We run a chain of prosthetics clinics, and build devices that our own technicians can repair.
We need a powered, muscle-controlled right hand for older children and small adults, about 30 a year.

1. Two forearm muscle signals open and close it. Our sockets already hold one electrode. Supply the second with each hand, with three pins at 2.54 mm pitch, for a pocket of 70 x 28 x 15 mm.
2. At most 80 mm wide without the thumb, 45 mm thick at the palm, and 240 mm from wrist face to open fingertip.
3. At most 500 g, electrode included.
4. Each digit carries 0.3 kg on its pad, and the hand 1.5 kg in all. The thumb also takes its 0.3 kg from the side.
5. Every digit closes fully within 1.5 s on the 7.4 V lithium pack in the forearm socket.
6. One finger can point while the others are closed. The fingers settle on uneven things. Thumb and index take things up to 50 mm long. The thumb suits both flat and wide things; the wearer's other hand may set it.
7. A grip holds without current. With a flat battery, the wearer can still get free of what is held.
8. It screws into a standard wrist unit with a 1/2-20 UNF female thread and a body up to 45 mm across. Leads pass outside the wrist.
9. It makes 300 grips a day between yearly services, in sweat, drizzle and playground grit, but not under water. A digit knocked shut must not jam.
10. Our technicians can change digits and drives with hand tools.
11. Our workshop and usual suppliers cover machining, sheet work, casting, moulding, printing, springs, electronics and finishing.

**Design reasoning**

**What 0.3 kg asks of a knuckle**

Thumb and fingers get two driven joints each. In a finger, a fixed 34 degree bend near the tip does the work of a third joint. With a 32 mm first segment, the pad lies 61 mm from the knuckle and 33 mm from the middle joint. If both joints turn together, the load counts at both: 2.94 N x (61 + 33) mm = 0.28 N m at most. That is the torque each finger drive must beat.

At the wrist, 1.5 kg on open fingers gives 14.7 N x 0.19 m = 2.8 N m.

**Five drives beside a thumb**

Pointing with one finger rules out one motor for all of them, so each digit has its own drive. Ready-made linear actuators of about 15 x 21 mm are the easy choice. Five abreast behind the thumb take 75 mm, or 79 with 2 mm walls. Their 21 mm, a 2 mm back wall, a 2 mm middle plate and a 16 mm thumb barrel make 41 mm of thickness. That just fits the 80 x 45 mm allowed, but only as a square-edged box, a poor shape for a small palm.

So I build the drives from 10 x 12 mm gearmotors, side by side at 10.5 mm pitch. They lie behind a 2 mm middle plate, with the controller in front of it. The palm comes out about 37 mm thick, measured over the thumb's barrel.

**Screw or winch**

At 0.85 A a finger's 50:1 gearmotor gives (0.85 - 0.1) A x 56 N mm/A = 42 N mm. A winch drum of 4 mm radius would turn that into 10 N of pull, where the load alone asks 0.28 N m / 6 mm = 47 N. A winch with a higher ratio would pull enough, but its spur gears can be driven back, so it would need a brake to hold.

A Tr4 x 1 lead screw on the motor shaft pulls 42 x 2.29 = 96 N. Its 5 degree lead angle lies below the friction angle, so it holds a grip without current.

A brass nut in a milled aluminium carriage pulls a 0.8 mm stainless rope. The rope winds on a drum of 6 mm radius, 15 rope diameters across, so 90 degrees takes 9.4 mm. The finger sheath that bends most is the index's: 96 N x 0.88 (guide) x 0.79 (sheath) x 6 mm x 0.88 (pivots), less 0.02 N m for the springs, leaves 0.33 N m. The other fingers have 0.37 to 0.39.

The thumb's sheath turns much further, so its motor is geared 75:1. It gives 0.35 N m against 0.23 needed.

At the 1 A limit the thumb's screw pulls 175 N. An F3-8M thrust bearing with 590 N static rating takes this, and a small ball bearing steadies the screw's tip. Both slip on to the journal. The screw is the gearbox's own shaft, so pressing a bearing on would load the gears.

**A finger that keeps its pinch**

A tendon run over both joints would let a finger wrap by itself, but a load on the pad could then straighten one joint while the other bends. I use a crossed link of 1.2 mm phosphor bronze inside the first segment, which turns both joints alike within 3 degrees. The price is that a single finger does not wrap. The hand settles on uneven things because each drive stops on its own current.

Four torsion springs of 0.4 mm stainless wire open each digit. They give an estimated 13 N mm when it is straight, against 6 N mm for its weight. Each joint has one right-hand and one left-hand spring, so that every leg rests in a corner.

The rope's end ferrule sits in a 9.5 mm deep bore in the carriage. When a digit is knocked shut it can slide 9.4 mm down that bore, so no loop of rope has to come out of the joint.

**A thumb set by the other hand**

A sixth motor would add 10.5 mm to the row and more weight. The wearer's other hand is free, so the thumb swivels by hand through 90 degrees on two pins. The upper pin is hollow and carries the tendon on the axis, so swivelling does not change its length.

A 4 mm ball drops into one of four holes at 30 degree steps. The spring presses with about 55 N, and the ball bears at 39 degrees: 55 x 0.80 x 6 mm = 260 N mm without friction. The side load asks 2.94 N x 72 mm = 210 N mm. With friction it takes about 400 N mm, or 6 N at the pad, to swing the thumb. That is also the way out of a grip when the battery is flat.

**Pivots in grit**

Ball bearings this small dislike grit and shock. Each bending pivot is a 3 mm stainless pin pressed into the inner segment, turning in two flanged phosphor bronze bushes.

**Shells and metal at 30 a year**

Palm, covers, segments and wrist mount are sintered PA12. Thirty sets do not pay for moulds, and the first segments need curved rope tunnels that no drill can make. Sintered holes are too loose in tolerance for pins, so pin and bush seats are printed 0.5 mm small and reamed in jigs. Screws that hold in nylon get brass heat-set inserts.

The motor bar and bearing bar are milled from 6061 aluminium and hold screws, guide rods and bearings in line. Bushes, sleeves, wrist plate and wrist stud are turned. The detent plate is laser-cut spring stainless. Fingertips are silicone, pressed in simple moulds and stretched over a bead. The main switch's hood is bonded on, and glue doesn't hold on silicone, so it is cast in soft polyurethane.

**The wrist**

A turned aluminium plate, 58 mm across, has a 46 x 8 mm recess for the wrist unit. A stainless stud carries the 1/2-20 thread. Four M3 screws join the plate to the mount in two rows 37 mm apart, so the payload's bending puts about 2.8 N m / 37 mm / 2 = 38 N on a screw. The palm stands between two ears, with a key on each side and four M3 screws.

**Power and signals**

The controller limits each motor to 1 A, and lets it stay there for one second at most. The motors would overheat at a lasting 1 A, so that limit must stay in the firmware. Should the firmware hang, a resettable fuse for each motor must cut a lasting 1 A; its rating has to be worked out. Home is where the carriage meets a polyurethane buffer and the current rises.

Six-core flat leads join motors and board. The battery lead and two electrode leads leave the heel through grommets, behind a clamp. The electrode has its own case with a gain wheel and three steel skin contacts.

**Order of work**

The drive pack is built on the bench with its tendons threaded, then laid into the palm from behind and screwed from the front. Digits are built separately. The thumb is hung on its pins, the sheaths go in, and the forks are screwed on over them. With each digit folded, the rope is pushed through and a copper stop is crimped on. Board, leads, back shell and front covers follow, then the wrist.

**Against the brief**

Five changes called for in this text are not yet in the model that follows: a fuse for each motor, a device that slackens the finger ropes, a bearing fixing that hand tools can undo, an overload guard for the ropes, and the sealant, epoxy and lacquer of point 9. All must be made before release.

1. Electrode: met in pins and in size, at 63 x 25 x 13.5 mm with pins, wheel and contacts, and 58 + 11 = 69 mm long with its plug on. A common 14 mm plug would make that 72 mm in the 70 mm pocket, so the lead ends in a moulded plug of 11 mm and leaves it sideways. Control by two muscle signals: to be tested on wearers.
2. Size: met, at about 74 mm wide across the palm and the switch's hood, 37 mm thick and 211 mm long. But the wrist's front plate covers the heel up to 54 mm from the wrist face, and there, above the 20 mm high wrist ring, the hand is up to 54 mm thick. Whether the 45 mm counts there is to be asked; if so, it is missed, and the plate must end lower, with the electrode lead behind it laid lower too.
3. Mass: met by estimate, at a little over 0.4 kg; to be weighed.
4. Load: met on drive torque, with the index closest (0.33 N m against 0.28), and on the thumb's detent. The nylon parts are to be load-tested.
5. Closing: met by calculation, 0.8 s for a finger and 1.2 s for the thumb.
6. Grips: met. The 58 mm electrode case fits between thumb and index.
7. Holding without current: met by calculation, with a lead angle of 5 degrees against a friction angle of about 6 to 9 (greased brass on steel, 0.1 to 0.15). Whether a shaken grip creeps is to be tested. Release is met for grips against the thumb; it is missed for things held by the fingers alone, which must be slid out sideways: a fixed rail cannot be. A device worked by the other hand must slacken the finger ropes under load; its room in the palm has to be worked out.
8. Wrist: met, with a 1/2-20 stud, a 46 mm recess for the 45 mm body, and all leads outside.
9. Life, drizzle and grit: to be tested. The joints are open, and water can still follow the tendons into the palm. It would also enter at the seams, the switch and the lower cover's two pinholes. So each seam, and the edge of the switch's plate, must get a bead of soft polyurethane sealant; on the seams of the covers, the back shell and the fingers' forks it cures against a waxed face, so that they still come off. A polyurethane hood covers the switch, and clear epoxy must fill the pinholes. Acrylic lacquer must coat the electronics, all but their plug contacts, their moving parts and the pads that the skin contacts touch. How easily the switch slides under its hood is to be tried. A digit knocked shut has room for its rope, with only 0.1 mm of the ferrule's bore to spare, but whether the rope always pushes its ferrule down and draws it back, above all through the thumb's long sheath, is to be tested too.
10. Service: met for digits, with a new crimped stop; the old one must be split off, because cutting the rope would leave it at least 3 mm short. Missed for single drives: the bearings are bonded to the screws, so the five drives change as one pack, with new tendons. The bearings need a fixing that hand tools can undo, still to be worked out.
11. Making: met. The pieces made to drawing need only printing, machining, sheet work, moulding, casting, spring winding, electronics and finishing; the rest is bought.

Two weak spots come from my own choices. A half-closed middle finger presses with only about 0.39 N m / 76 mm = 5 N, well under an adult hand. And there is no clutch: a fall on partly closed fingers can load the rope to its 440 N limit, about 28 N on the pad of a nearly straight finger. If it parts, the finger gives way under the child, as it would with a clutch, and then needs a new rope. This stays open: a guard that yields before the rope parts, yet above the drive's own pull, has to be worked out.

design.py (build123d, millimetres) builds the pieces and their assembly, and ends with product, the parts list, where each made piece names the folder of its shop programs. Its other words: bodies: what moves as one, the first standing still; joins: how the copies of a body hold; joints: a tree, each at 0 in the pose drawn; stops: copies that meet at the end of a range; loops: pins that close a linkage; couples: gears, screws, belts and cables; followers: pushed along until they touch; springs: their two ends; cables: drawn only; order: each copy with the way it comes from, and how far; show: about six seconds of the product at work; yearly: how many are made in a year; spec: the ratings, loads, sizes and flows of such a product; drives: what moves each axis; tools: tool points with their payload. Part 1 of 3:

FILE: design.py
"""Myoelectric right hand: five lead-screw drives in the palm close five sprung, linked digits through steel tendons."""

import functools
import math

from build123d import *


X, Y, Z = Vector(1, 0, 0), Vector(0, 1, 0), Vector(0, 0, 1)
ADD, CUT, KEEP = Mode.ADD, Mode.SUBTRACT, Mode.INTERSECT
ON = (Align.CENTER, Align.CENTER, Align.MIN)
FAR = 200  # past every piece

# ---------------------------------------------------------------- digits
# A link stands on its pivot: z along it, -y its gripping side; closing turns it about +x.
FINGER_PITCH, LITTLE_X = 17, -31.5
FINGERS = {
    "little": (136, 28, 21), "ring": (139.5, 32, 24), "middle": (144, 32, 26), "index": (142, 30, 24.5)}
THUMB_FIRST, THUMB_BENT, THUMB_OPEN = 31, 24.5, -23  # THUMB_OPEN: the open thumb's slope from square to its swivel
BEND_RANGE = 90
KNUCKLE_GAP, MIDDLE_GAP, SIDE_PLAY = 12, 10.8, 0.2
KNUCKLE_CORE, MIDDLE_CORE, HUB_D, CORE_HUB_R = 6.2, 5, 7.2, 2.9  # a segment's root: a core, with a hub for a spring on either side
TONGUE_R, EYE_R, FLOOR = 5.6, 6.25, 6
# At full opening the end segment's heel lands on its fork's floor, and the first segment's two lips on its fork's back wall
HEEL, LIPS, WALL_TOP, HUMP = (2.6, 5.6), (6, 8.6), 3, (6, 13)
PIN_D, PRESS, REAM_STOCK = 3, 0.04, 0.5  # a seat in nylon is drawn as finished, PRESS under size; its blank is sintered REAM_STOCK smaller still
BUSH_D, BUSH_W, BUSH_OVER, FLANGE_D, FLANGE_W, BUSH_RECESS = 6, 2, 0.04, 7.2, 0.6, (5.2, 0.3)  # turned BUSH_OVER large, pressed in and bonded
METAL_PRESS, FLANGE_ROOM = 0.01, 0.4  # a grip in aluminium, and the room for a flange in nylon
LEAD_IN, FIT = 0.3, 0.3  # FIT: the room between a printed face and its neighbour
TENDON_D, TENDON_R, TENDON_HOLE = 0.8, 6, 1.3  # stainless rope 7 x 49, breaking at 440 N, on a drum of 15 diameters
DRUM_R, DRUM_END, DRUM_LEAVE, GROOVE_W = 6.7, 55, 55, 1.2  # the drum reaches so many degrees under the gripping side, and the tendon leaves it so many above
TUNNEL_ROLL, TUNNEL_R, TUNNEL_TURN, TUNNEL_RUN = 40, 4.5, 70, 1.2  # from there a tunnel bends aside, past the link, to a pocket in one flank
TENDON_STOP, STOP_POCKET = (3.2, 3.2), 3.6  # crimped on at a mark, with the digit folded; the controller learns what is left over
# A crossed link inside the first segment ties the end segment to the fork, so both joints turn alike within 3 degrees, under any load.
CRANK, FORK_CRANK, END_CRANK = 5.6, 55, 155  # its pins' distance from their pivots, and their angles from the back toward the tip
LINK_T, LINK_W, LINK_EYE, LINK_PIN, LINK_SLOT = 1.2, 2.2, 3.8, (2, 5), 1.7
LINK_SEAT, LUG_R, PIN_WALL, ACCESS_D, ACCESS_RIM = LINK_PIN[0] - PRESS, 2.4, 0.6, 2.2, 0.9  # round a link's pin; the fork's is pressed in through one cheek
# Four springs open a digit, with 13 N mm when it is straight and 24 N mm when it is closed; its weight asks 6 N mm.
# The wire works between 550 and 1000 MPa, under half its strength.
# A joint's two springs are wound right and left, so that each has one leg in the corner at its cheek and the other in the corner at the core.
WIRE, COIL_R, COIL_TURNS, COIL_PITCH, SPRING_BENT, SPRING_PRELOAD = 0.4, 4.2, 5, 0.41, 24, 110
SPRING_LEG, LEG_ANGLE, LEG_BACK, LEG_LEDGE = 5.5, 60, COIL_R + WIRE / 2, 2.5  # one leg lies down the fork's back, the other under the segment's root
THUMB_PIT = (-3.6, 6.8, 2.8, 0.8)  # in the flank of the thumb's first segment: across, back from the end joint, wide and deep
FIRST_ROOT, END_ROOT = 7, 6.7
FIRST_SECTIONS = [(12.6, 11.6, 2.2), (13.2, 11.6, 3.2), (14.2, 11.8, 2.6)]  # width, thickness, corner: at root, middle, eye
FORK_W, FORK_FRONT, FORK_BACK, FORK_FOOT = 16.8, -8, 7, -14.5
FORK_SCREW_X, FORK_SCREW_Z, FORK_SCREW_SEAT = 3, -10.7, -5.3
LINER_D, LINER_BORE, LINER_WAY, LINER_SOCKET = 2, 1.1, 2.5, (2.05, 3)
LINER_SLANT, LINER_SHORT, LINER_STRAIGHT = 35, 6.5, 5  # a liner points at its drum's rim, ends so far short of it, and is straight so far
FERRULE_D, FERRULE_L, FERRULE_BORE, FERRULE_HOLE = 2.3, 3, (2.45, 9.5), 1  # a digit pushed shut slides its ferrule down this bore
# End segment: set of its first stretch, that stretch's length, the fixed bend, and the length from there to the cap.
FINGER_END, THUMB_END = (16, 20.5, 34, 8), (8, 12, 0, 5)
FINGER_END_SECTIONS = [(14, 12, 3), (14, 12, 3.6), (14, 11.4, 4), (13.6, 10.4, 4)]
THUMB_END_SECTIONS = [(14.6, 13.6, 2.5), (14.6, 13.8, 3), (14.6, 14, 3.4), (14.2, 13.2, 4)]
THUMB_RECESS = (11, 4, 1.5)  # in the back of the thumb's end segment: along, wide and deep
THUMB_SKIRT = [(3.9, 5.4), (6.7, 0.8), (8, 0.8), (6.2, 9.5), (3.9, 9.5)]  # the end segment wraps the back of the eye
# Caps: along, width, gripping side, back, corner.
FINGER_CAP = [(0, 13.6, -5.2, 5.2, 4), (5, 13.4, -5.1, 4.6, 4), (9, 12.8, -4.9, 3.6, 3.8), (12, 11.8, -4.4, 2.4, 3.1), (14, 9.6, -3.4, 1, 2), (14.7, 6, -2.2, -0.2, 0.9)]
THUMB_CAP = [(0, 14.2, -6.6, 6.6, 4), (4, 13.8, -5.8, 6.6, 4), (7.5, 13, -4, 6.4, 4), (10.5, 11.8, -1.6, 6, 3.4), (12.3, 9.4, 0.6, 5.2, 2.1), (13, 6, 2.2, 4.2, 0.9)]
THUMB_NAIL = (7, 9, 7, 0.9)  # a hollow in the back of the thumb's cap: along, long, wide and deep
STUB = [(0, 8.8, 5.4, 2), (1.5, 8.8, 5.4, 2), (2.2, 9.8, 6.4, 2.4), (7, 8.4, 4.4, 1.9)]  # neck, bead and tip under a cap
FINGER_STUB_Y, THUMB_STUB_Y = -0.4, 1
TREAD_R, TREAD_PITCH, FINGER_TREAD, THUMB_TREAD = 0.5, 1.5, 0.25, 0.15  # the last two: depth

# ---------------------------------------------------------------- palm
# Height, left, right, back, the front's depth at four places from left to right
PALM = [
    (22, -17, 22, 7, 4, 1, 2, 7, 3, 3),
    (24, -22, 26, 11, 9.5, 5, 6.5, 13, 4, 3),
    (28, -26, 28.2, 14.5, 14.5, 9.5, 11, 16.5, 5, 3.5),
    (33, -28.2, 28.6, 16.5, 16, 12, 15, 17.8, 5.5, 4),
    (39, -28.6, 28.7, 17.8, 14.5, 13.5, 17, 18, 5.5, 5),
    (45, -28.7, 28.7, 18.3, 14.2, 16.5, 17, 18, 5.5, 5.5),
    (51, -28.9, 28.9, 18.5, 14.6, 17, 17, 18, 5, 5.5),
    (57, -31.8, 30.4, 18.5, 15.2, 17, 17, 18, 4.5, 5.2),
    (63, -34.8, 31, 18.5, 16, 17, 17, 17.5, 4, 5),
    (75, -38, 31, 18.5, 16.5, 17, 17, 17, 4, 4.6),
    (90, -41, 30.5, 18.5, 16.5, 17, 17, 17, 4, 4.4),
    (102, -41.5, 30, 18.3, 15.5, 16.7, 17, 17, 4.6, 4.4),
    (112, -41.2, 29.5, 17.6, 13.5, 15.2, 16.2, 16.3, 5.5, 4.4),
    (123, -40.5, 28.5, 16, 10.6, 12.2, 13.4, 13.2, 7, 4.8),
    (132, -40.1, 28.2, 14.4, 9.6, 10, 10.2, 10.2, 8, 5),
    (143, -40, 28.1, 11.5, 9, 9, 9, 9, 8, 5)]
PALM_LEVELS = [22, 22.8, 24.2, 26.2, 29, 32.4, 36, 40, 44, 48, 52, 56, 60, 65, 71, 78, 86, 94, 101, 108, 114, 120, 126, 132, 138, 143]
WIDEST_Y, WALL = 3, 2
FRONT_SEAM, BACK_SEAM = FORK_FRONT, 10
COVER_TOP = [(-45, 123), (-26, 126.8), (-8.5, 131.6), (0, 132.2), (35, 131.4)]
DIMPLE_PITCH, DIMPLE_D, DIMPLE_DEEP, DIMPLE_ROWS = 2.6, 1.5, 0.3, 10
SEAT_WALL_DROP = 3  # the wall behind a fork ends this far under the knuckle
# The lower palm leans. Its places are (u, y, w): u across from the thumb's swivel, w along that.
LEAN = 12
LOWER = Pos(21, 0, 87) * Rot(0, -LEAN, 0)
SEAM_W, SEAM_GAP, BLOCK_W, SHELL_W = 19.3, 0.3, 28, 35
PLATE = (-2, 0)  # the middle plate, between board and drives
NOTCH_U, NOTCH_W, LEDGE = -9.5, (-20.5, 22), 4
LUG, LUG_CORNER, LUG_EDGE = [(-11.5, 0), (-11.5, -14.6), (7, -14.6), (4.5, 0)], 3, 1.2
UPPER_SCREWS = [(-40, 30), (-4.5, 30)]
LOWER_SCREWS = [(-41, 13.3), (-21, 13.3), (-50.3, -16.3), (-16.5, -33.5), (-4.5, -33.5)]
BACK_SCREWS = [(-39, 31.5), (3.5, 31), (-42, -44), (-14, -45)]
PINHOLES, PINHOLE_D = [(-16, 0), (-50, 9.5)], 1.5  # the first is over the status lamp
M2, M2_CLEAR, M2_HEAD, M2_SINK, M2_GRIP = 2, 2.4, 4.8, 2, 2  # a head's seat lies M2_SINK under the skin, on M2_GRIP of boss
SWIVEL_SCREW, SWIVEL_SCREW_GRIP = UPPER_SCREWS[1], 5  # its boss is longer, so that its insert lies behind the swivel sleeve's way in
INSERT_L, INSERT_HOLE, POST_D, BOSS_D = 4, 4.8, 5.6, 7.4  # heat-set inserts and their posts
SWITCH_AT, SWITCH_PLATE, SWITCH_BODY, SWITCH_THROW = (-60.2, 5, -1), (8, 19.5, 1), (5.6, 11, 4.5), 3
SWITCH_HOOD = (3.8, 7.3, 3.8, 0.6)  # the slider's room in it: wide, long and high; its wall

# ---------------------------------------------------------------- thumb swivel
SWIVEL_Y, SWIVEL_POSE, SWIVEL_RANGE, DETENT_STEP = -10.5, 60, 90, 30
BARREL_D, BARREL_W, DOME_H, BARREL_STEP = 16, (-17, 14), 6.5, -10.5
THUMB_PIVOT, CHEEK_R, CHEEK_EDGE = (18, 7.3), 6.7, 1
THUMB_SHELF, THUMB_SEAM, THUMB_PINHOLE = (16, -7.5), -5, -3
NECK_D, NECK_FLAT, END_PLAY = 7, 3, 0.5  # the detent's spring holds the thumb up against the ledge
STOP_PAST, STOP_R, STOP_W = 3, 6.3, (-4.7, 10.8)  # a block in the notch's corner lies in the barrel's recess, and ends the swivel both ways
SLEEVE_D, SLEEVE_L, SLEEVE_FLANGE, SLEEVE_BORE, SLEEVE_FLARE = 4, 8.5, (5.5, 0.8), 2.05, 0.6  # knurled under its flange
SLEEVE_FLOOR = 1  # the thumb's liner stands on it
SLEEVE_TAB = (-6, 3.5)  # of the ledge that holds the sleeve
SWIVEL_PIN_L, RUNNING, NYLON_PLAY = 14, 0.03, 0.14  # play in metal and in nylon
THUMB_LINER_R, THUMB_LINER_TURN = 7, 110
# The greased ball presses with 55 N and bears at 39 degrees, so it can't lock itself. It holds 260 N mm without friction and 400 N mm with it;
# the payload across the thumb's pad asks 210 N mm, and a push of 6 N there swings the thumb.
DETENT_R, DETENT_AT, DETENT_HOLE, DETENT_T, DETENT_PLAY, BALL_D = 6, 135, 2.5, 0.8, 0.2, 4
DETENT_SPRING = dict(wire=1, outer=5, active_coils=5, free_length=11.2, fitted_length=9.5)
BALL_SLEEVE, BALL_GUIDE, SPRING_BORE, GLUE_GAP = (6.5, 6), 1.6, 5.2, 0.1  # a brass sleeve guides the ball, and keeps the spring in only while the thumb is off
BALL_LIFT = 0.6  # how far the ball is pressed in to let the plate pass

# ---------------------------------------------------------------- drives
DRIVE_PITCH, FIRST_DRIVE_U, DRIVE_Y = 10.5, -48.5, 7
MOTOR_W, MOTOR_H, GEARBOX_L, CAN_L, ENCODER_L, MOTOR_BOSS, MOTOR_SCREWS = 10, 12, 9, 15, 4.5, 4, 9  # N20 face: two M1.6 at 9 mm
LEAD_D, LEAD_PITCH = 4, 1  # Tr4 x 1; its lead angle of 5 degrees locks itself
DRIVE_ORDER = ("little", "ring", "thumb", "middle", "index")  # each finger's drive lies under its fork, and the thumb's a wide loop from its swivel
BEARING_D, BEARING_W, RACE_D, BEARING_SEAT, JOURNAL_CLEAR = 6, 2.5, 4.1, 2.6, 4.8  # MR63ZZ steadies a screw's tip
JOURNAL_D = PIN_D - RUNNING  # 3 d8: both bearings slip on, so no press load passes through the gearbox
THRUST_D, THRUST_W, THRUST_WASHER, THRUST_BORE = 8, 3.5, 1, 3.2  # F3-8M takes its pull: 175 N at most, of 590 N static
BAR_W, BAR_T, BAR_ENDS, BAR_R = 14, 4, (4.8, 6.7), 3
MOTOR_FACE, BEARING_FACE = -7.5, BLOCK_W - BAR_T
MOTOR_BAR_SCREWS, BEARING_BAR_SCREWS, BAR_TAP, BAR_DRILL = (7.2, 28.2), (17.7, 28.2), 3.7, 4.4
BOSS_HOLE, MOTOR_SCREW_CLEAR, MOTOR_SCREW_HEAD, MOTOR_SCREW_SINK = 4.1, 1.8, 3.3, 1.8
CARRIAGE, CARRIAGE_X, CARRIAGE_R, CARRIAGE_OPEN = (10.1, 11, 11), 1.25, 1, 18  # CARRIAGE_OPEN: its top in the open hand
LEAD_NUT, LEAD_CLEAR = (6, 8), 4.3  # the screw's brass nut is bonded in, and pulls on a shoulder
ROD_AT, ROD_D, ROD_L, PULL_AT = (4.5, -3.3), 2, 35, (4.2, 2.6)
BUFFER = (3, 1.8, 5)  # on each rod: 1 mm past open the carriage meets it, and the rising current marks home
PULL_PER_DEGREE = TENDON_R * math.pi / 180

# ---------------------------------------------------------------- electrics
BOARD_T, BOARD_Y = 1.2, -4
BOARD_OUTLINE = [(-46.3, -26), (-12.3, -26), (-12.3, 23), (-52.5, 23), (-52.5, -11.5), (-46.3, -11.5)]
BOARD_SCREWS = [(-49, 19.5), (-15.6, 19.7), (-15.8, -22.5), (-49, -8)]
BOARD_HOLE, BOARD_POST_HOLE = 2.2, 6.4
MOTOR_SOCKETS = [(-40.5, -11), (-35, 3.5), (-30, -11), (-24.5, 3.5), (-19.5, -11)]
MOTOR_LANES = [-46, -38.2, -27.8, -21, -10.2]
SWITCH_SOCKET = (-46.5, 3.5)
CLAMP_W, CLAMP_SIZE, CLAMP_BACK, CLAMP_SCREWS, CLAMP_BITE = -44, (33, 5.6, 3), (22.4, 4, 4.6), (-46.7, -19.3), 0.6
GROMMET_W, GROMMET_D, GROMMET_L, GROMMET_FLANGE, GROMMET_SQUEEZE = -50, 5, 7, (6.4, 1), 0.3
SH_TALL, SH_DEEP, SH_MATED, SH_WALL = 4.25, 2.9, 6.3, 0.5  # JST SH, 1 mm pitch
LEAD_U, LEAD_Y, LEAD_CABLE = (-42, -33, -24), BOARD_Y - BOARD_T - SH_DEEP / 2, 3.2  # electrode, battery, electrode
FLAT_LEAD, SWITCH_LEAD = 0.8, 0.5  # the switch's cores are AWG 32: they carry only the gate's current
LEAD_PLUG, LEAD_ENTRY, LEAD_END, LEAD_ENDS_Y = (7.8, 4.2, 11), 2.1, -125, (-14, -27)  # the lead enters in the side: plug and electrode share a 70 mm pocket
POWER_SOCKET, POWER_PLUG = (9.6, 4.4, 9.9), (6.8, 3.2, 13)  # Micro-Fit 3.0, two poles

# ---------------------------------------------------------------- wrist
MOUNT_R, MOUNT_BORE_R, MOUNT_H, MOUNT_LEDGE = 34, 29.1, 20, 6
EAR_X, EAR_Y, EAR_TOP, EAR_SHOULDER, EAR_WING_R, EAR_BEAD = 29, 19.4, 52, 41, 32, (3.2, 1.2)
EAR_SCREWS, EAR_SEAT, EAR_BOSS = [(-3.8, 36), (6, 33)], 31.2, 8  # y, z
KEY_W, KEY_H, KEY_Z, KEY_PLAY = 8, 1.2, (43, 51), 0.2  # a key on each side of the palm lies in its ear, and takes the hand's bending
M3, M3_CLEAR, M3_HEAD = 3, 3.4, 6.2
SHIELD_R, SHIELD_ANGLE, SHIELD_TOP, SHIELD_ARCH, SHIELD_RIM, SHIELD_BEVEL = (31.2, 34.3), 54.5, 35.5, 32, 0.8, 49
RADIAL_ANGLE, RADIAL_SEAT, RADIAL_HEAD, SHIELD_SCREW_Z = 76, 32.2, 4.5, 17.5
WRIST_D, WRIST_T, WRIST_RECESS, WRIST_EDGE, WRIST_SCREW_Z = 58, 11, (46, 8), 0.5, 4.5  # the recess takes a wrist unit to 45 mm
LEDGE_SCREW_R, LEDGE_SCREW_ANGLES, LEDGE_TAP, LEDGE_DRILL = 26, (40, 130), 7, 8.5  # M3 down through the mount's ledge: they take the hand's pull and bending
WRIST_THREAD, WRIST_PITCH = 12.7, 25.4 / 20  # 1/2-20 UNF, the male stud of a terminal device
STUD_HEAD, STUD_RELIEF, STUD_HOLE, STUD_SCREW_R, STUD_SHORT = (24, 2), (10.8, 2), 12.8, 9, 0.5

# ---------------------------------------------------------------- the electrode module in the pinch
MODULE = Pos(32.9, -57.2, 143) * Rot(0, 0, 9) * Rot(0, -22, 0) * Rot(-10.5, 0, 0)
MODULE_SIZE, MODULE_R, MODULE_EDGE, MODULE_WALL, MODULE_SEAM = (23, 12, 58), 6.5, 2.2, 1.5, 1
MODULE_HOLE, MODULE_SLOT, MODULE_SIDE_SLOT = (5, -21, 2.4, 4.2), (-0.5, -11, 11, 1.1), (17, 7, 1.2)
SENSOR_T, SENSOR_SIZE, SENSOR_TAB = 1, (19.4, 52), 11
CONTACTS, CONTACT_D, CONTACT_H, CONTACT_STEM, CONTACT_EDGE = [(0, 16), (5.5, 1), (0, -15)], 7, 1.5, 4.5, 0.5
MODULE_SCREWS, MODULE_SEAT = [(-6.3, 15), (6.3, -14)], 4
WHEEL_AT, WHEEL_D, WHEEL_T = (-5.5, 1), 16, 2
HEADER_Z, HEADER_PITCH, HEADER_BODY, HEADER_PIN, HEADER_OUT = 24, 2.54, 1.5, 6, 5  # a standard right-angle header: its holes, the gap to its body, its pins, and what stands out of the case


# ================================================================ helpers
def slab(x, y, z, mode=ADD):
    """A box between two x, two y and two z."""
    with Locations((min(x), min(y), min(z))):
        return Box(max(x) - min(x), max(y) - min(y), max(z) - min(z), align=(Align.MIN,) * 3, mode=mode)


def rod(d, at, way, length, mode=ADD):
    """A cylinder that starts at a point."""
    with Locations(facing(at, way)):
        return Cylinder(d / 2, length, align=ON, mode=mode)


def mouth(d, at, way, size=LEAD_IN, mode=CUT):
    """The lead-in of a hole that starts at a point."""
    with Locations(facing(Vector(at) - Vector(way) * 0.1, way)):
        return Cone(d / 2 + size + 0.1, d / 2 - 0.1, size + 0.2, align=ON, mode=mode)


def seat(d, at, way, depth, mode=CUT):
    """A hole with its lead-in, for a pin or an insert."""
    with BuildPart(mode=Mode.PRIVATE) as tool:
        with BuildSketch(Plane.XZ):
            Polygon((0, 0), (d / 2 + LEAD_IN, 0), (d / 2, LEAD_IN), (d / 2, depth), (0, depth), align=None)
        revolve(axis=Axis.Z)
    return add(tool.part.moved(facing(at, way)), mode=mode)


def facing(at, way):
    """A place whose z points that way."""
    return Location(Plane(Vector(at), z_dir=Vector(way)))


def both(size):
    return -size / 2, size / 2


def spot(place, *at):
    return (place * Pos(*at)).position


def heading(place, way=Z):
    return (place * Pos(way)).position - place.position


def radial(angle):
    """Outward from the wrist's axis, so many degrees to the right of straight ahead."""
    return Vector(math.sin(math.radians(angle)), -math.cos(math.radians(angle)), 0)


def polar(r, angle):
    """A point of a segment's side view, so many degrees from its back toward its tip."""
    return Vector(r, 0).rotate(Axis.Z, angle)


def smooth(xs, ys, x):
    """The value at x on a curve through the given ones that never overshoots them."""
    x = min(max(x, xs[0]), xs[-1])
    rates = [(ys[k + 1] - ys[k]) / (xs[k + 1] - xs[k]) for k in range(len(xs) - 1)]
    slopes = [rates[0], *(2 * p * q / (p + q) if p * q > 0 else 0 for p, q in zip(rates, rates[1:])), rates[-1]]
    k = max(i for i in range(len(rates)) if xs[i] <= x)
    h = xs[k + 1] - xs[k]
    t = (x - xs[k]) / h
    return (1 - t) ** 2 * ((1 + 2 * t) * ys[k] + t * h * slopes[k]) + t * t * ((3 - 2 * t) * ys[k + 1] + (t - 1) * h * slopes[k + 1])


def lofted(sections, ruled=False):
    """A solid through rounded rectangles: (place, width, thickness, corner)."""
    with BuildPart() as solid:
        for place, width, thickness, corner in sections:
            with BuildSketch(Plane(place)):
                RectangleRounded(width, thickness, corner)
        loft(ruled=ruled)
    return solid.part


def tube(path, outside, inside=0):
    with BuildPart() as solid:
        with BuildSketch(Plane(path @ 0, z_dir=path % 0)):
            Circle(outside / 2)
            if inside:
                Circle(inside / 2, mode=CUT)
        sweep(path=path, is_frenet=True)
    return solid.part


# ================================================================ where things stand
FORK_PIN, END_PIN = polar(CRANK, FORK_CRANK), polar(CRANK, END_CRANK)


def link_length(length):
    return (Vector(0, length) + END_PIN - FORK_PIN).length


def middle_angle(length, knuckle):
    """The angle that the link gives the middle joint."""
    reach = polar(CRANK, FORK_CRANK - knuckle) - Vector(0, length)
    spread = math.acos((reach.length**2 + CRANK**2 - link_length(length) ** 2) / (2 * reach.length * CRANK))
    return math.degrees(math.atan2(reach.Y, reach.X) - spread) % 360 - END_CRANK


def link_place(length, knuckle):
    """The link in its first segment's side view: on the fork's pin, with its x toward the end segment's."""
    start = polar(CRANK, FORK_CRANK - knuckle)
    along = Vector(0, length) + polar(CRANK, END_CRANK + middle_angle(length, knuckle)) - start
    return Pos(start) * Rot(0, 0, math.degrees(math.atan2(along.Y, along.X)))


def tunnel(side, turn=TUNNEL_TURN):
    """A place on the tendon's bend in a first segment, heading away from the drum."""
    return Rot(-DRUM_LEAVE, 0, 0) * Pos(0, -TENDON_R, 0) * Rot(0, 0, side * TUNNEL_ROLL) * Pos(0, -TUNNEL_R, 0) * Rot(turn, 0, 0) * Pos(0, TUNNEL_R, 0)


DIGITS = [*FINGERS, "thumb"]
BENT = {**{name: sizes[2] for name, sizes in FINGERS.items()}, "thumb": THUMB_BENT}
FIRST_L = {**{name: sizes[1] for name, sizes in FINGERS.items()}, "thumb": THUMB_FIRST}
SWIVEL = LOWER * Pos(0, SWIVEL_Y, 0)
THUMB_BASE = SWIVEL * Rot(0, 0, -90 - SWIVEL_POSE)  # its +y points along the thumb
THUMB_FORK = Pos(0, *THUMB_PIVOT) * Rot(THUMB_OPEN - 90, 0, 0)
FORK = {name: Pos(LITTLE_X + k * FINGER_PITCH, 0, sizes[0]) for k, (name, sizes) in enumerate(FINGERS.items())}
FORK["thumb"] = THUMB_BASE * THUMB_FORK
FIRST = {d: FORK[d] * Rot(BENT[d], 0, 0) for d in DIGITS}
EYE = {d: FIRST[d] * Pos(0, 0, FIRST_L[d]) for d in DIGITS}
CURLED = {d: middle_angle(FIRST_L[d], BENT[d]) for d in DIGITS}
END = {d: EYE[d] * Rot(CURLED[d], 0, 0) for d in DIGITS}
LINK = {d: FIRST[d] * Location(Plane.YZ) * link_place(FIRST_L[d], BENT[d]) for d in DIGITS}
FLANK = {d: -1 if d == "thumb" else 1 for d in DIGITS}  # the side of the stop's pocket and of the link pin's way in
STATIONS = [k * DRIVE_PITCH for k in range(len(DIGITS))]
PACK = LOWER * Pos(FIRST_DRIVE_U, DRIVE_Y, 0)
DRIVE = {d: PACK * Pos(x, 0, 0) for d, x in zip(DRIVE_ORDER, STATIONS)}
NUT = {d: DRIVE[d] * Pos(0, 0, CARRIAGE_OPEN - CARRIAGE[2] - BENT[d] * PULL_PER_DEGREE) for d in DIGITS}
BOARD = LOWER * Pos(0, BOARD_Y, 0) * Rot(90, 0, 0)  # its x and y are u and w
BALL_AT = (DETENT_R * math.cos(math.radians(DETENT_AT)), DETENT_R * math.sin(math.radians(DETENT_AT)))
BALL_W = BARREL_W[0] - DETENT_T - math.sqrt(BALL_D**2 - DETENT_HOLE**2) / 2
SPRING_TOP = BALL_W - math.sqrt(BALL_D**2 - (DETENT_SPRING["outer"] - 2 * DETENT_SPRING["wire"]) ** 2) / 2
SPRING_W = SPRING_TOP - DETENT_SPRING["fitted_length"]
BOSS_W = BARREL_W[0] - DETENT_T - END_PLAY  # the top of the bosses under the thumb


def stations(shape):
    """The places of an end segment's sections; the last one carries the cap."""
    lean, stretch, bend, neck = shape
    first = Rot(lean, 0, 0)
    root = Pos(0, -END_ROOT * math.tan(math.radians(lean)) / 3, END_ROOT)
    knee = first * Pos(0, 0, stretch)
    return [root, first * Pos(0, 0, (END_ROOT + stretch) / 2), knee * Rot(bend / 2, 0, 0), knee * Rot(bend, 0, 0) * Pos(0, 0, neck)]


TIP = {d: END[d] * stations(THUMB_END if d == "thumb" else FINGER_END)[-1] for d in DIGITS}


# ================================================================ the palm's skin
def palm_row(z, wall=0):
    """The sizes of the palm's section at a height, or of the room inside a wall."""
    row = lambda h: [smooth([r[0] for r in PALM], [r[k] for r in PALM], h) for k in range(1, len(PALM[0]))]
    sizes, under, over = row(z), row(z - wall - 0.01), row(z + 0.01)
    inset = [wall * min(math.hypot(1, (b - a) / (wall + 0.02)), 2.2) for a, b in zip(under, over)]
    return [sizes[0] + inset[0], *(v - i for v, i in zip(sizes[1:7], inset[1:7])), *sizes[7:]]


def front_depth(row, across):
    return smooth([-1, -0.7, -0.25, 0.25, 0.7, 1], [row[3], *row[3:7], row[6]], across) + WIDEST_Y


def skin_y(x, z, side):
    """Where the skin lies in front (-1) or behind (1)."""
    row = palm_row(z)
    across = (2 * x - row[0] - row[1]) / (row[1] - row[0])
    depth, full = (row[2] - WIDEST_Y, row[8]) if side > 0 else (front_depth(row, across), row[7])
    return WIDEST_Y + side * depth * max(1 - abs(across) ** full, 0) ** (1 / full)


def palm_section(z, wall):
    row, halves, count = palm_row(z, wall), [], 24
    for side, full in ((-1, row[7]), (1, row[8])):
        points = []
        for k in range(count + 1):
            c, s = side * math.cos(math.pi * k / count), math.sin(math.pi * k / count)
            reach = (abs(c) ** full + abs(s) ** full) ** (-1 / full)
            depth = row[2] - WIDEST_Y if side > 0 else front_depth(row, c * reach)
            points.append(Vector((row[0] + row[1] + (row[1] - row[0]) * c * reach) / 2, WIDEST_Y + side * depth * s * reach, z))
        step = (points[1] - points[0]).length
        halves.append(Edge.make_spline(points, [Y * side * step, Y * -side * step], parameters=list(range(count + 1)), scale=False))
    return Wire(halves)


@functools.cache
def palm_skin(wall=0):
    """The whole palm as one solid, or the room inside a wall."""
    foot = PALM_LEVELS[0] + wall
    levels = [z + wall * max(1 - (z - PALM_LEVELS[0]) / 20, 0) for z in PALM_LEVELS[1:]]
    return Solid.make_loft([palm_section(z, wall) for z in [foot, *levels]])


def screw_seat(u, w, side=-1):
    """The y at which a cover's screw bears."""
    at = spot(LOWER, u, 0, w)
    if side > 0:
        return BACK_SEAM + M2_GRIP
    return round(2 * (skin_y(at.X, at.Z, side) + M2_SINK)) / 2


def post_top(u, w):
    """The y at which a front cover's boss stands on its post."""
    return screw_seat(u, w) + (SWIVEL_SCREW_GRIP if (u, w) == SWIVEL_SCREW else M2_GRIP)


def notch(grow=0, mode=ADD):
    """The room of the thumb's base."""
    with Locations(LOWER):
        slab((NOTCH_U - grow, FAR), (-FAR, PLATE[0]), (NOTCH_W[0] - grow, NOTCH_W[1] + grow), mode)


@functools.cache
def thumb_lug(grow=0):
    with BuildPart() as lug:
        with BuildSketch(Plane(LOWER).offset(NOTCH_W[0] + grow)) as outline:
            Polygon(*LUG, align=None)
            fillet(outline.vertices().sort_by(Axis.X)[-1], LUG_CORNER)
            if grow:
                offset(amount=grow)
        extrude(amount=-LEDGE - 2 * grow)
        if not grow:
            rims = lug.edges().filter_by(lambda e: abs((e % 0.5).dot(heading(LOWER))) < 0.5)
            fillet(rims.filter_by(lambda e: e.center().Y < -1 and spot(LOWER.inverse(), *e.center()).X > NOTCH_U), LUG_EDGE)
    return lug.part


def swivel_stop():
    with BuildPart() as block:
        with Locations(SWIVEL):
            slab((NOTCH_U + FIT, STOP_PAST), (-STOP_PAST, PLATE[0] + 1 - SWIVEL_Y), STOP_W)
            slab((NOTCH_U - 1, 0), (FRONT_SEAM - SWIVEL_Y, PLATE[0] + 1 - SWIVEL_Y), STOP_W)
            Cylinder(STOP_R, FAR, mode=CUT)
            slab(both(2 * STOP_R), (-FAR, 0), both(FAR), CUT)
    return block.part


def liner_bend(digit):
    """The bend that a liner makes above the bearing bar: a loop to the thumb's swivel, or two tangent arcs to a finger's fork."""
    start = spot(DRIVE[digit], *PULL_AT, BLOCK_W)
    up = heading(LOWER)
    if digit == "thumb":
        return [Edge.make_tangent_arc(start, up, spot(SWIVEL, 0, 0, BLOCK_W))]
    place = fork_way(FORK[digit], -LINER_SHORT - LINER_STRAIGHT)
    end, way = place.position, heading(place)
    chord, along, spread = end - start, (end - start).dot(up + way), 2 * (1 - up.dot(way))
    reach = (math.sqrt(along**2 + spread * chord.length**2) - along) / spread
    first = Edge.make_tangent_arc(start, up, (start + end + (up - way) * reach) / 2)
    return [first, Edge.make_tangent_arc(first @ 1, first % 1, end)]


def fork_way(fork, along):
    """A place on the tendon's slanted way through a fork, measured from where it meets the drum."""
    return fork * Rot(LINER_SLANT, 0, 0) * Pos(0, -TENDON_R, along)


@functools.cache
def liner_path(digit):
    bend = liner_bend(digit)
    start = spot(DRIVE[digit], *PULL_AT, BLOCK_W - LINER_SOCKET[1])
    end = spot(SWIVEL, 0, 0, NOTCH_W[1] + LEDGE - SLEEVE_L + SLEEVE_FLOOR) if digit == "thumb" else fork_way(FORK[digit], -LINER_SHORT).position
    return Wire([Edge.make_line(start, bend[0] @ 0), *bend, Edge.make_line(bend[-1] @ 1, end)])


# ================================================================ palm pieces
def make_palm_body(stock=0):
    ledge_top = NOTCH_W[1] + LEDGE
    with BuildPart() as frame:  # all that stands in the room
        with Locations(LOWER):
            slab((-FAR, FAR), PLATE, (-FAR, FAR))
            slab((-FAR, FAR), (FRONT_SEAM - 1, FAR), (BLOCK_W, FAR))
            slab((NOTCH_U - WALL, FAR), (-FAR, PLATE[1]), (NOTCH_W[0] - LEDGE, BLOCK_W))
            slab((LEAD_U[0] - GROMMET_D, LEAD_U[2] + GROMMET_D), (FRONT_SEAM - 1, PLATE[1]), (-FAR, GROMMET_W))
            for u, w in BACK_SCREWS[2:]:
                rod(BOSS_D, (u, PLATE[0], w), Y, FAR)
            slab((SWITCH_AT[0] - 3, SWITCH_AT[0] + WALL), [SWITCH_AT[1] + v for v in both(SWITCH_PLATE[0] + 3)], [SWITCH_AT[2] + v for v in both(SWITCH_PLATE[1] + 2)])
    with BuildPart() as fittings:
        with Locations(LOWER):
            for u, w in UPPER_SCREWS + LOWER_SCREWS:
                rod(POST_D, (u, PLATE[0] + 1, w), -Y, PLATE[0] + 1 - post_top(u, w))
            for u, w in BOARD_SCREWS:
                rod(POST_D - 0.4, (u, PLATE[0] + 1, w), -Y, PLATE[0] + 1 - BOARD_Y)
            slab([sum(CLAMP_SCREWS) / 2 + v for v in both(CLAMP_SIZE[0])], (LEAD_Y + CLAMP_BITE, PLATE[0] + 1), [CLAMP_W + v for v in both(CLAMP_SIZE[1])])
            for end in both(BAR_T + 2 * FIT + WALL):  # ribs that locate the motor bar
                slab((FIRST_DRIVE_U, FIRST_DRIVE_U + STATIONS[-1]), (PLATE[0] + 1, PLATE[1] + 0.8), [MOTOR_FACE + BAR_T / 2 + end + v for v in both(WALL)])
        with Locations(SWIVEL):
            rod(SLEEVE_D + 2 * 1.6, (0, 0, NOTCH_W[1]), Z, LEDGE)
            slab(SLEEVE_TAB, (0, 4), (NOTCH_W[1], ledge_top))
            rod(NECK_D, (0, 0, BOSS_W), -Z, BOSS_W - NOTCH_W[0] + 1)
            rod(BALL_SLEEVE[0] + 2.6, (*BALL_AT, BOSS_W), -Z, BOSS_W - SPRING_W + 1.5)
        add(swivel_stop())
        add(thumb_lug())
        for side in (-1, 1):
            for y, z in EAR_SCREWS:
                rod(EAR_BOSS, (side * EAR_X, y, z), X * -side, INSERT_HOLE + 1.5)
            slab((side * (EAR_X - 1), side * (EAR_X + KEY_H)), both(KEY_W), KEY_Z)
    with BuildPart() as parting:
        slab((-FAR, FAR), (-FAR, FRONT_SEAM), (0, FAR))
        with Locations(LOWER):
            slab((-FAR, FAR), (BACK_SEAM, FAR), (-FAR, SHELL_W))
        notch()
        for k, name in enumerate(FINGERS):
            sides = (-FAR if k == 0 else -FINGER_PITCH / 2, FAR if k == len(FINGERS) - 1 else FINGER_PITCH / 2)
            with Locations(FORK[name]):
                slab(sides, (-FAR, FORK_BACK), (FORK_FOOT, FAR))
                slab(sides, (-FAR, FAR), (-SEAT_WALL_DROP, FAR))
                slab(both(KNUCKLE_GAP + 2 * FIT), (0, LIPS[1] + FIT), (-FLOOR - FIT, FAR))
    holes = []
    with BuildPart():
        private = Mode.PRIVATE
        with Locations(LOWER):
            for u, w in UPPER_SCREWS + LOWER_SCREWS:
                holes.append(seat(M2 + 1, (u, post_top(u, w), w), Y, INSERT_HOLE, private))
            for u, w in BACK_SCREWS:
                holes.append(seat(M2 + 1, (u, BACK_SEAM, w), -Y, INSERT_HOLE, private))
            for u, w in BOARD_SCREWS:
                holes.append(seat(M2 + 1, (u, BOARD_Y, w), Y, INSERT_L, private))
            for u in CLAMP_SCREWS:
                holes.append(seat(M2 + 1, (u, LEAD_Y + CLAMP_BITE, CLAMP_W), Y, INSERT_HOLE, private))
            for u, w in bar_screws():
                holes.append(rod(M2_CLEAR, (u, PLATE[0], w), Y, WALL, private))
            for u in LEAD_U:
                holes.append(rod(LEAD_CABLE, (u, LEAD_Y, CLAMP_W - CLAMP_SIZE[1]), Z, CLAMP_SIZE[1] * 1.6, private))
                holes.append(rod(GROMMET_D - GROMMET_SQUEEZE, (u, LEAD_Y, GROMMET_W), -Z, 2 * GROMMET_L, private))
            holes.append(slab((-50.5, -5), PLATE, (-41, -37), private))  # window for the motors' leads
            holes.append(slab((LEAD_U[1] - 4, LEAD_U[1] + 4), PLATE, (-24, -14), private))  # under the battery socket's pins
            holes.append(rod(3, (SWITCH_AT[0] + 5.4, PLATE[0], SWITCH_AT[2] + 2), Y, WALL, private))
            holes.append(slab((SWITCH_AT[0] - 5, SWITCH_AT[0]), [SWITCH_AT[1] + v for v in both(SWITCH_PLATE[0] + 2 * FIT)], [SWITCH_AT[2] + v for v in both(SWITCH_PLATE[1] + 2 * FIT)], private))
            holes.append(slab((SWITCH_AT[0], SWITCH_AT[0] + 4), [SWITCH_AT[1] + v for v in both(SWITCH_BODY[0] + FIT)], [SWITCH_AT[2] + v for v in both(SWITCH_BODY[1] + FIT)], private))
        with Locations(SWIVEL):
            holes.append(seat(SLEEVE_D - PRESS - stock, (0, 0, ledge_top), -Z, LEDGE, private))
            holes.append(rod(SLEEVE_FLANGE[0] + 2 * FIT, (0, 0, ledge_top), Z, BLOCK_W - ledge_top + SLEEVE_L, private))
            holes.append(seat(PIN_D - PRESS - stock, (0, 0, NOTCH_W[0] - LEDGE), Z, BOSS_W - NOTCH_W[0] + LEDGE, private))
            holes.append(rod(BALL_SLEEVE[0] + 2 * GLUE_GAP, (*BALL_AT, BOSS_W), -Z, BALL_SLEEVE[1], private))
            holes.append(rod(SPRING_BORE + FIT, (*BALL_AT, BOSS_W), -Z, BOSS_W - SPRING_W, private))
        for name in FINGERS:
            with Locations(FORK[name]):
                for side in (-1, 1):
                    holes.append(seat(M2 + 1, (side * FORK_SCREW_X, FORK_BACK, FORK_SCREW_Z), Y, INSERT_HOLE, private))
        for side in (-1, 1):
            for y, z in EAR_SCREWS:
                holes.append(seat(M3 + 1, (side * EAR_X, y, z), X * -side, INSERT_HOLE, private))
    with BuildPart() as body:
        add(palm_skin())
        add(palm_skin(WALL).cut(frame.part), mode=CUT)
        add(parting.part, mode=CUT)
        add(fittings.part)
        add(holes, mode=CUT)
        add([tube(liner_path(d), LINER_WAY) for d in DIGITS], mode=CUT)
    return body.part


def bar_screws():
    return [*((FIRST_DRIVE_U + x, MOTOR_FACE + BAR_T / 2) for x in MOTOR_BAR_SCREWS), *((FIRST_DRIVE_U + x, BEARING_FACE + BAR_T / 2) for x in BEARING_BAR_SCREWS)]


def cover(screws, w):
    """The front of the palm between two w, with bosses that fit over the body's posts."""
    with BuildPart() as bosses:
        with Locations(LOWER):
            for u, at in screws:
                rod(BOSS_D + 0.6, (u, screw_seat(u, at) + M2_GRIP + 0.6, at), -Y, FAR)
                rod(POST_D, (u, post_top(u, at), at), -Y, FAR)
            slab((NOTCH_U - WALL, FAR), (-FAR, 0), (NOTCH_W[0] - WALL, NOTCH_W[1] + WALL))
    with BuildPart() as stock:
        with BuildSketch(Plane.XZ.offset(-FRONT_SEAM)):
            Polygon((COVER_TOP[0][0], 0), (COVER_TOP[-1][0], 0), *COVER_TOP[::-1], align=None)
        extrude(amount=FAR)
        with Locations(LOWER):
            slab((-FAR, FAR), (-FAR, 0), w, KEEP)
            for u, at in screws:
                rod(M2_HEAD, (u, screw_seat(u, at), at), -Y, FAR, CUT)
                rod(M2_CLEAR, (u, 0, at), -Y, FAR, CUT)
                rod(POST_D + 2 * FIT, (u, post_top(u, at), at), Y, FAR, CUT)
            for u in LEAD_U:
                rod(GROMMET_D - GROMMET_SQUEEZE, (u, LEAD_Y, GROMMET_W), -Z, 2 * GROMMET_L, CUT)
            slab([sum(CLAMP_SCREWS) / 2 + v for v in both(CLAMP_BACK[0] + 2 * FIT)], (LEAD_Y + CLAMP_BITE - CLAMP_BACK[2] - FIT, 0), [CLAMP_W + v for v in both(CLAMP_BACK[1] + 2 * FIT)], CUT)
            for u, at in PINHOLES:
                rod(PINHOLE_D, (u, 0, at), -Y, FAR, CUT)
        notch(mode=CUT)
        add(thumb_lug(FIT), mode=CUT)
        add(tube(liner_path("thumb"), LINER_WAY), mode=CUT)
        with Locations(SWIVEL):
            slab(both(SLEEVE_D + 3.6), (-SLEEVE_D / 2 - 1.8, FAR), (NOTCH_W[1] - 1, NOTCH_W[1] + LEDGE + SLEEVE_FLANGE[1] + FIT), CUT)
            slab((SLEEVE_TAB[0] - FIT, 0), (-FIT, FAR), (NOTCH_W[1] - 1, NOTCH_W[1] + LEDGE + FIT), CUT)
    with BuildPart() as shell:
        add(palm_skin())
        add(stock.part, mode=KEEP)
        add(palm_skin(WALL).cut(bosses.part), mode=CUT)
    return shell.part


def dimples():
    """Places of the grip dimples: staggered rows above the seam, clear of screws, notch and edges."""
    places = []
    for row in range(DIMPLE_ROWS):
        w = SEAM_W + 2.2 + row * DIMPLE_PITCH * math.sin(math.radians(60))
        for k in range(-24, 8):
            u = (k + row % 2 / 2) * DIMPLE_PITCH
            x, _, z = spot(LOWER, u, 0, w)
            left, right = palm_row(z)[:2]
            top = smooth(*zip(*COVER_TOP), x)
            free = all(math.dist((u, w), s) > M2_HEAD / 2 + DIMPLE_D for s in UPPER_SCREWS) and (u < NOTCH_U - 2 or w > NOTCH_W[1] + LEDGE + 1)
            if free and left + 5 < x < right - 4 and z < top - 7:
                y = skin_y(x, z, -1)
                inward = Vector(y - skin_y(x + 0.1, z, -1), 0.1, y - skin_y(x, z + 0.1, -1))
                places.append(facing((x, y, z), inward))
    return places


def make_upper_cover():
    with BuildPart() as piece:
        add(cover(UPPER_SCREWS, (SEAM_W + SEAM_GAP / 2, FAR)))
        ball = (DIMPLE_D**2 / 4 + DIMPLE_DEEP**2) / (2 * DIMPLE_DEEP)
        with Locations(*[place * Pos(0, 0, DIMPLE_DEEP - ball) * Rot(0, 90, 0) for place in dimples()]):
            Sphere(ball, mode=CUT)
    return piece.part


def make_lower_cover():
    return cover(LOWER_SCREWS, (-FAR, SEAM_W - SEAM_GAP / 2))


def make_back_shell():
    with BuildPart() as bosses:
        with Locations(LOWER):
            slab((-FAR, FAR), (0, FAR), (BLOCK_W + FIT, FAR))
            for u, w in BACK_SCREWS[2:]:
                rod(BOSS_D + 0.6, (u, 0, w), Y, FAR)
            slab((FIRST_DRIVE_U - 3, FIRST_DRIVE_U + STATIONS[-1] + 3), (DRIVE_Y + MOTOR_H / 2 + FIT, FAR), [MOTOR_FACE - GEARBOX_L - CAN_L / 2 + v for v in both(WALL)])
    with BuildPart() as stock:
        with Locations(LOWER):
            slab((-FAR, FAR), (BACK_SEAM, FAR), (-FAR, SHELL_W - FIT))
            for u, w in BACK_SCREWS:
                rod(M2_HEAD, (u, screw_seat(u, w, 1), w), Y, FAR, CUT)
                rod(M2_CLEAR, (u, 0, w), Y, FAR, CUT)
        add([tube(liner_path(d), LINER_WAY) for d in DIGITS], mode=CUT)
    with BuildPart() as shell:
        add(palm_skin())
        add(stock.part, mode=KEEP)
        add(palm_skin(WALL).cut(bosses.part), mode=CUT)
    return shell.part


def make_cable_clamp():
    length, width, thick = CLAMP_SIZE
    middle = sum(CLAMP_SCREWS) / 2
    with BuildPart() as clamp:
        with BuildSketch():
            SlotOverall(length, width)
            with Locations(*[(u - middle, 0) for u in CLAMP_SCREWS]):
                Circle(M2_CLEAR / 2, mode=CUT)
        extrude(amount=thick)
        slab(both(CLAMP_BACK[0]), both(CLAMP_BACK[1]), (0, CLAMP_BACK[2]))
        for u in LEAD_U:
            rod(LEAD_CABLE, (u - middle, -width, 0), Y, 2 * width, CUT)
    return clamp.part


def make_switch_hood():
    """Bonded on the switch's plate, and soft enough to push the slider through it."""
    wide, long, high, wall = SWITCH_HOOD
    with BuildPart() as hood:
        with BuildSketch(Plane.XY.offset(SWITCH_PLATE[2])):
            RectangleRounded(*SWITCH_PLATE[:2], 2)
        extrude(amount=wall)
        slab(both(wide + 2 * wall), both(long + 2 * wall), (SWITCH_PLATE[2], high + wall))
        slab(both(wide), both(long), (SWITCH_PLATE[2], high), CUT)
    return hood.part


# ================================================================ digit pieces
def cross_seat(d, at, width, stock):
    """A pressed pin's seat across a segment, with a lead-in at both ends."""
    rod(d - stock, (-width / 2, at.X, at.Y), X, width, CUT)
    for side in (-1, 1):
        mouth(d - stock, (side * width / 2, at.X, at.Y), X * -side)

def bush_seats(gap, stock):
    """A flanged bush's seat in each cheek."""
    rod(BUSH_D - PRESS - stock, (-gap, 0, 0), X, 2 * gap, CUT)
    for side in (-1, 1):
        shoulder = X * side * (gap / 2 + BUSH_W - FLANGE_W)
        rod(FLANGE_D + FLANGE_ROOM, shoulder, X * side, BUSH_W, CUT)
        mouth(BUSH_D - PRESS - stock, shoulder, X * -side)


def leg_ramp(top):
    """Two corners of the face under a segment's root on which its springs' legs press."""
    c, s = math.cos(math.radians(LEG_ANGLE)), math.sin(math.radians(LEG_ANGLE))
    return ((LEG_BACK - top * s) / c, top), (0, LEG_BACK / s)


def link_room(length, places):
    """What a link sweeps out of a segment; its eye passes all along, and a wall stays round the pivot pin."""
    with BuildPart() as room:
        with BuildSketch(Plane.YZ):
            with Locations(*[place * Pos(link_length(length) / 2, 0) for place in places]):
                SlotCenterToCenter(link_length(length), LINK_EYE + 2 * FIT)
            Circle(PIN_D / 2 + PIN_WALL, mode=CUT)
        extrude(amount=LINK_SLOT / 2, both=True)
    return room.part


LINK_SWEEP = [BEND_RANGE * k / 4 for k in range(5)]
LUG_SWING, NECK_BACK = CRANK + LUG_R + FIT, FORK_PIN.X - LUG_R - FIT


def knuckle_seat(side, cheeks, stock):
    """Between a fork's cheeks: the back wall, the lug for the link, the drum's hollow and the seats."""
    with BuildPart() as inside:
        slab(both(KNUCKLE_GAP), (LEG_BACK, LIPS[1]), (-FLOOR, WALL_TOP))
        with BuildSketch(Plane.YZ):
            with Locations(FORK_PIN):
                Circle(LUG_R)
            Polygon((LEG_BACK, 0), (CRANK + LUG_R - 0.6, 0), (CRANK + LUG_R - 0.6, WALL_TOP), FORK_PIN + polar(LUG_R, 45), polar(CRANK - LUG_R, FORK_CRANK), align=None)
        extrude(amount=KNUCKLE_CORE / 2 - FIT, both=True)
        slab(both(LINK_SLOT), (0, FORK_PIN.X + LINK_EYE / 2 + FIT), (FORK_PIN.Y - LINK_EYE / 2 - FIT, FAR), CUT)
        cross_seat(LINK_SEAT, FORK_PIN, KNUCKLE_CORE - 2 * FIT, stock)
        rod(ACCESS_D + 2 * ACCESS_RIM, (side * KNUCKLE_GAP / 2, FORK_PIN.X, FORK_PIN.Y), X * side, (cheeks - KNUCKLE_GAP) / 2 - 0.4)
    with BuildPart() as hollow:
        rod(2 * (DRUM_R + FIT), (-KNUCKLE_CORE / 2 - FIT, 0, 0), X, KNUCKLE_CORE + 2 * FIT)
        slab(both(FAR), both(FAR), (-FAR, -WALL_TOP), KEEP)
        rod(ACCESS_D, (side * KNUCKLE_CORE / 2, FORK_PIN.X, FORK_PIN.Y), X * side, FLOOR)
    return inside.part, hollow.part


def make_knuckle_fork(stock=0):
    inside, hollow = knuckle_seat(1, FORK_W, stock)
    with BuildPart() as fork:
        with BuildSketch(Plane.YZ):
            Circle(EYE_R)
            shoulder = (EYE_R * math.cos(math.radians(15)), EYE_R * math.sin(math.radians(15)))
            Polygon((FORK_FRONT, FORK_FOOT), (FORK_BACK, FORK_FOOT), (FORK_BACK, -FLOOR), shoulder, (-shoulder[0], shoulder[1]), (FORK_FRONT + 1.2, -FLOOR), (FORK_FRONT, -FLOOR - 1), align=None)
        extrude(amount=FORK_W / 2, both=True)
        chamfer([e for e in fork.edges() if abs(e.center().X) > FORK_W / 2 - 0.1], 0.4)
        slab(both(KNUCKLE_GAP), both(FAR), (-FLOOR, FAR), CUT)
        add(inside)
        add(hollow, mode=CUT)
        bush_seats(KNUCKLE_GAP, stock)
        with Locations(fork_way(Location(), -LINER_SHORT)):
            rod(LINER_WAY, (0, 0, 0), -Z, 2 * FLOOR, CUT)
            rod(TENDON_HOLE, (0, 0, 0), Z, LINER_SHORT, CUT)
        for side in (-1, 1):
            rod(M2_CLEAR, (side * FORK_SCREW_X, FORK_FRONT, FORK_SCREW_Z), Y, FAR, CUT)
            rod(M2_HEAD, (side * FORK_SCREW_X, FORK_SCREW_SEAT, FORK_SCREW_Z), -Y, FAR, CUT)
    return fork.part


def first_segment(length, side=1, stock=0):
    eye_w, root_w, front, top = MIDDLE_GAP + 2 * BUSH_W, KNUCKLE_GAP - 2 * SIDE_PLAY, -FIRST_SECTIONS[0][1] / 2, FIRST_ROOT + 0.5
    ramp = leg_ramp(top)
    with BuildPart() as groove:
        with Locations(Rot(-DRUM_LEAVE, 0, 0)):
            slab(both(GROOVE_W), (-TENDON_R - GROOVE_W / 2, FLOOR), (-2 * FLOOR, 0))
        rod(2 * TENDON_R - TENDON_D, (-GROOVE_W, 0, 0), X, 2 * GROOVE_W, CUT)
    with BuildPart() as link:
        add(lofted([(Pos(0, 0, z), *s) for z, s in zip((FIRST_ROOT, length / 2, length - 1), FIRST_SECTIONS)]))
        with BuildSketch(Plane.YZ):  # the springs' ramp, and the lips under their hump
            Polygon(*ramp, (LIPS[0], ramp[1][1]), (LIPS[0], WALL_TOP), (LIPS[1], WALL_TOP), (LIPS[1], HUMP[0]), (WALL_TOP, HUMP[1]), align=None)
        extrude(amount=root_w / 2, both=True)
        with BuildSketch(Plane.YZ):  # the room of the fork's lug
            Circle(LUG_SWING)
            Rectangle(2 * LIPS[1] + 1, 2 * ramp[1][1])
            with Locations((NECK_BACK - FAR / 2, 0)):
                Rectangle(FAR, FAR, mode=CUT)
        extrude(amount=KNUCKLE_CORE / 2, both=True, mode=CUT)
        with BuildSketch(Plane.YZ):  # the drum
            Circle(DRUM_R)
            Polygon((0, 0), (0, FAR), (-FAR, 0), polar(FAR, 180 + DRUM_END), align=None, mode=KEEP)
            Polygon((NECK_BACK, 0), (NECK_BACK, top), (front, top), (front, 0), align=None)
            Circle(CORE_HUB_R)
        extrude(amount=KNUCKLE_CORE / 2, both=True)
        for way in (-X, X):
            rod(HUB_D, way * KNUCKLE_CORE / 2, way, (root_w - KNUCKLE_CORE) / 2)
        cross_seat(PIN_D - PRESS, Vector(), root_w, stock)
        add(groove.part, mode=CUT)
        start, seat_at = tunnel(side, 0), tunnel(side) * Pos(0, 0, TUNNEL_RUN)
        bend = Edge.make_tangent_arc(start.position, heading(start), tunnel(side).position)
        add(tube(Wire([Edge.make_line(spot(start, 0, 0, -FIT), bend @ 0), bend, Edge.make_line(bend @ 1, spot(seat_at, 0, 0, FIT))]), TENDON_HOLE), mode=CUT)
        rod(STOP_POCKET, seat_at.position, heading(seat_at), 2 * FLOOR, CUT)
        with Locations((0, 0, length)):
            rod(2 * EYE_R, (-eye_w / 2, 0, 0), X, eye_w)
            slab(both(MIDDLE_GAP), (-FAR, LEG_BACK), (-FLOOR, FAR), CUT)
            slab(both(MIDDLE_GAP), both(FAR), (LEG_LEDGE - FLOOR, FAR), CUT)
            slab(both(MIDDLE_CORE + 2 * FIT), both(FAR), (-FLOOR, FAR), CUT)
            slab(both(MIDDLE_CORE + 2 * FIT), (-FAR, FIT), (FIT - LUG_SWING, 0), CUT)
            bush_seats(MIDDLE_GAP, stock)
        add(link_room(length, [link_place(length, a) for a in LINK_SWEEP]), mode=CUT)
    return link.part


def make_little_first(stock=0):
    return first_segment(FIRST_L["little"], stock=stock)


def make_long_first(stock=0):
    return first_segment(FIRST_L["middle"], stock=stock)


def make_index_first(stock=0):
    return first_segment(FIRST_L["index"], stock=stock)


def make_thumb_first(stock=0):
    across, back, wide, deep = THUMB_PIT
    with BuildPart() as link:
        add(first_segment(THUMB_FIRST, FLANK["thumb"], stock))
        rod(wide, (FIRST_SECTIONS[-1][0] / 2 - deep, across, THUMB_FIRST - back), X, FLOOR, CUT)
    return link.part


def coupling_link(length):
    eyes = [(0, 0), (link_length(length), 0)]
    with BuildPart() as link:
        with BuildSketch():
            with Locations((link_length(length) / 2, 0)):
                Rectangle(link_length(length), LINK_W)
            with Locations(*eyes):
                Circle(LINK_EYE / 2)
                Circle((LINK_PIN[0] + RUNNING) / 2, mode=CUT)
        extrude(amount=LINK_T)
    return link.part


def make_little_link():
    return coupling_link(FIRST_L["little"])


def make_long_link():
    return coupling_link(FIRST_L["middle"])


def make_index_link():
    return coupling_link(FIRST_L["index"])


def make_thumb_link():
    return coupling_link(THUMB_FIRST)


def make_pivot_bush():
    """Its flange faces +z, at z = 0."""
    with BuildPart() as ring:
        rod(BUSH_D + BUSH_OVER, (0, 0, 0), -Z, BUSH_W)
        rod(FLANGE_D, (0, 0, 0), -Z, FLANGE_W)
        rod(PIN_D + RUNNING, (0, 0, 0), -Z, BUSH_W, CUT)
        rod(BUSH_RECESS[0], (0, 0, 0), -Z, BUSH_RECESS[1], CUT)
    return ring.part


def stub(y):
    return lofted([(Pos(0, y, z), *size) for z, *size in STUB], ruled=True)


def end_segment(shape, sections, stub_y, length, stock, skirt=None):
    places, root_w, top = stations(shape), MIDDLE_GAP - 2 * SIDE_PLAY, END_ROOT + 0.5
    ramp = leg_ramp(top)
    with BuildPart() as link:
        add(lofted([(place, *s) for place, s in zip(places, sections)]))
        with BuildSketch(Plane.YZ):  # the core, with its heel at the back and the link's lug in front
            Circle(TONGUE_R)
            with Locations(END_PIN):
                Circle(LUG_R)
            Polygon((-FLOOR, top), END_PIN + polar(LUG_R, 165), (-TONGUE_R, 0), (HEEL[0], -FLOOR), (HEEL[1], -FLOOR), (HEEL[1], ramp[1][1]), (LEG_BACK, top), align=None)
        extrude(amount=MIDDLE_CORE / 2, both=True)
        with BuildSketch(Plane.YZ):  # the hubs, and the springs' ramp
            Circle(HUB_D / 2)
            Polygon(*ramp, (LEG_BACK, ramp[1][1]), (LEG_BACK, top), align=None)
        extrude(amount=root_w / 2, both=True)
        with Locations(places[-1]):
            add(stub(stub_y))
        if skirt:
            with BuildSketch(Plane.YZ):
                Polygon(*skirt, align=None)
                Circle(END_ROOT, mode=CUT)
            extrude(amount=MIDDLE_GAP / 2 + 1, both=True)
        add(link_room(length, [Rot(0, 0, -middle_angle(length, a)) * Pos(0, -length) * link_place(length, a) for a in LINK_SWEEP]), mode=CUT)
        cross_seat(PIN_D - PRESS, Vector(), root_w, stock)
        cross_seat(LINK_SEAT, END_PIN, MIDDLE_CORE, stock)
    return link.part


def make_finger_end(stock=0):
    with BuildPart() as link:
        add(end_segment(FINGER_END, FINGER_END_SECTIONS, FINGER_STUB_Y, FIRST_L["index"], stock))
        with Locations(stations(FINGER_END)[1]):
            for k in range(-2, 3):
                rod(2 * TREAD_R, (-FLOOR * 2, FINGER_TREAD - TREAD_R - FINGER_END_SECTIONS[1][1] / 2, k * TREAD_PITCH), X, FLOOR * 4, CUT)
    return link.part
